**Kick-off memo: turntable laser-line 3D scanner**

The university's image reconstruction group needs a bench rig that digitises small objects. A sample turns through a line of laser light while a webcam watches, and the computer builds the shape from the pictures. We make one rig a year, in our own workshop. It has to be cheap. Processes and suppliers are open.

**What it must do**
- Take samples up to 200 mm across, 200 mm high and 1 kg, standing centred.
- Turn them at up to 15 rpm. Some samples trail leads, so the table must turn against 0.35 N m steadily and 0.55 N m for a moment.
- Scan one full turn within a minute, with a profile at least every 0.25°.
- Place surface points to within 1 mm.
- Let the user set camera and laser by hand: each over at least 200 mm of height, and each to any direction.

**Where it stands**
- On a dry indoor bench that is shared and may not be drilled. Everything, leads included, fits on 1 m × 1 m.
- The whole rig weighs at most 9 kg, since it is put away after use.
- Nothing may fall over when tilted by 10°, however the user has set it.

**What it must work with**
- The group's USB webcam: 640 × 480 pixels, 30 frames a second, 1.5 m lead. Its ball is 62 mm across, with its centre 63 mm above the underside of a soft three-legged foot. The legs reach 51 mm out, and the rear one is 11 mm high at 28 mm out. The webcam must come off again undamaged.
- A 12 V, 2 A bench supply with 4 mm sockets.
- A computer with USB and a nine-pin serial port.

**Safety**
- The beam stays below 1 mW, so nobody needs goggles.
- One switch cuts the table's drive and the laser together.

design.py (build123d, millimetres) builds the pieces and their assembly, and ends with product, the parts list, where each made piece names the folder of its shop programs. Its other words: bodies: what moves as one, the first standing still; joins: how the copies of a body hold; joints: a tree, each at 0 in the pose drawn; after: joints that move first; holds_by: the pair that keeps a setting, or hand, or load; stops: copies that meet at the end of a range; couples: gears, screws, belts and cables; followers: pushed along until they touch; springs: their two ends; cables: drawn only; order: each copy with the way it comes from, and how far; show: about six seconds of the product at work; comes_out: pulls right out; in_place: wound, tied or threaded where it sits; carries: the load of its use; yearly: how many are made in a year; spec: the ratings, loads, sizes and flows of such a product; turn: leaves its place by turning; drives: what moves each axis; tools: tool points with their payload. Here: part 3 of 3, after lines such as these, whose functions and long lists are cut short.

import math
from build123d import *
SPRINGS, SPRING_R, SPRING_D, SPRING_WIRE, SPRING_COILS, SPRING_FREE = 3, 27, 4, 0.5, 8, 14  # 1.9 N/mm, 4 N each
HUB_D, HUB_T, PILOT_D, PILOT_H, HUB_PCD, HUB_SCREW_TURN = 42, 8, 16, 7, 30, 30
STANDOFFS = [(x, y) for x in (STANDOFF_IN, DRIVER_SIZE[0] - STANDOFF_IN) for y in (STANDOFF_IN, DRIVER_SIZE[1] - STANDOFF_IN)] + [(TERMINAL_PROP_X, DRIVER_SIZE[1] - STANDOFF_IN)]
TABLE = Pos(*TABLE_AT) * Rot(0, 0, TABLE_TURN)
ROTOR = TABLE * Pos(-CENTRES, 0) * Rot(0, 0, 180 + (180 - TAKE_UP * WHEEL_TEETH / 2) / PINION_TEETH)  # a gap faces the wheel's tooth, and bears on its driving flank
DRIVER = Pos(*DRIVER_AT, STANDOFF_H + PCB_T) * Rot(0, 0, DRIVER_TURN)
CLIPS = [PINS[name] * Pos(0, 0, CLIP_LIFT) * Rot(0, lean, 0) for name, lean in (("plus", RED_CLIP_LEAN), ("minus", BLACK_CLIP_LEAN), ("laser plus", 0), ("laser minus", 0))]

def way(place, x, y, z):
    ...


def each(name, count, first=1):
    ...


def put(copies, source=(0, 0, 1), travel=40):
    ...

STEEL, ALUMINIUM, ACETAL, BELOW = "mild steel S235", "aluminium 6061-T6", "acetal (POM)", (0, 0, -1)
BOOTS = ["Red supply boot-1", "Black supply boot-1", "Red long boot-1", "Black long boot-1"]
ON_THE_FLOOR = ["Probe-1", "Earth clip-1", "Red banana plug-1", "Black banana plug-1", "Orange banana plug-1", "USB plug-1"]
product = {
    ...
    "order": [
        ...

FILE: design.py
        put("@drive"), {"put": ["Cable tie-1"], "in_place": "tied"},
        {"group": "cover", "steps": [put("Box cover-1"), put("Grommet-1", way(TABLE, -1, 0, 0), 10)]},
        put("@cover", travel=130), put(each("Cover screw", 2)), put("Pinion-1"), put("Pinion screw-1", way(ROTOR, 1, 0, 0), 10),
        {"group": "hub", "steps": [put("Hub-1"), put("Loose wheel-1", BELOW), put(each("Wheel spring", SPRINGS), BELOW), put("Wheel-1", BELOW), put(each("Wheel screw", 3), BELOW)]},
        put("@hub"), put("Hub screw-1", way(TABLE * Rot(0, 0, HUB_SCREW_TURN), 1, 0, 0), 20), put("Disc-1"), put(each("Disc screw", 3)),
        {"group": "controller", "steps": [
            put("Controller board-1"), put(["Serial socket-1", "Buzzer-1", "Header-1", "Loom header-1", *each("Solder pin", 8, 6)]), put(each("Rubber foot", 4), BELOW)]},
        put("@controller"),
        {"group": "driver", "steps": [
            put("Driver board-1"), put(["Regulator-1", "Stop switch-1", "Header-2", "Loom header-2", *each("Solder pin", 5)]),
            put("Heat sink-1"), put("Regulator screw-1", way(DRIVER, 0, 1, 0), 12), put(each("Sink screw", 2), BELOW),
            put(each("Standoff", len(STANDOFFS)), BELOW), put(each("Board screw", len(STANDOFFS)))]},
        put("@driver"), put([*each("Header plug", 2), *each("Loom plug", 2)], travel=15), {"put": each("Loom tie", 2), "in_place": "tied"},
        put(["Serial plug shell-1", "Serial plug hood-1", *each("Serial plug screw", 2)], (-1, 0, 0), 15),
        put(["Terminal strip-1", "Terminal tubes-1"]),
        *[put([f"Clip jaws-{k + 1}", boot], way(CLIPS[k], 0, 0, 1), 20) for k, boot in enumerate(BOOTS)],
        put(["Serial plug nose-1", "Serial plug hood-2", *each("Serial plug screw", 4, 3)]), put(ON_THE_FLOOR), put(each("Putty", 4)), put(["Jar-1", "Jar lid-1"]),
    ],
    "show": [
        {"move": {"camera.slide": 20, "camera.turn": -8, "laser.slide": 30, "laser.turn": 8, "reach": -30, "line.turn": 20}, "seconds": 0.8},
        {"move": {"camera.slide": 0, "camera.turn": 0, "laser.slide": 0, "laser.turn": 0, "reach": 0, "line.turn": 0, "webcam.turn": 6, "webcam.tilt": 2}, "seconds": 0.8},
        {"light": True, "seconds": 0.4},
        {"move": {"table": 360}, "seconds": 4, "steady": True},
    ],
    "spec": {"grams": 8550, "volts": 12, "watts": 7,
             "loads": [{"joint": "table", "newton_metres": 0.55}]},
}
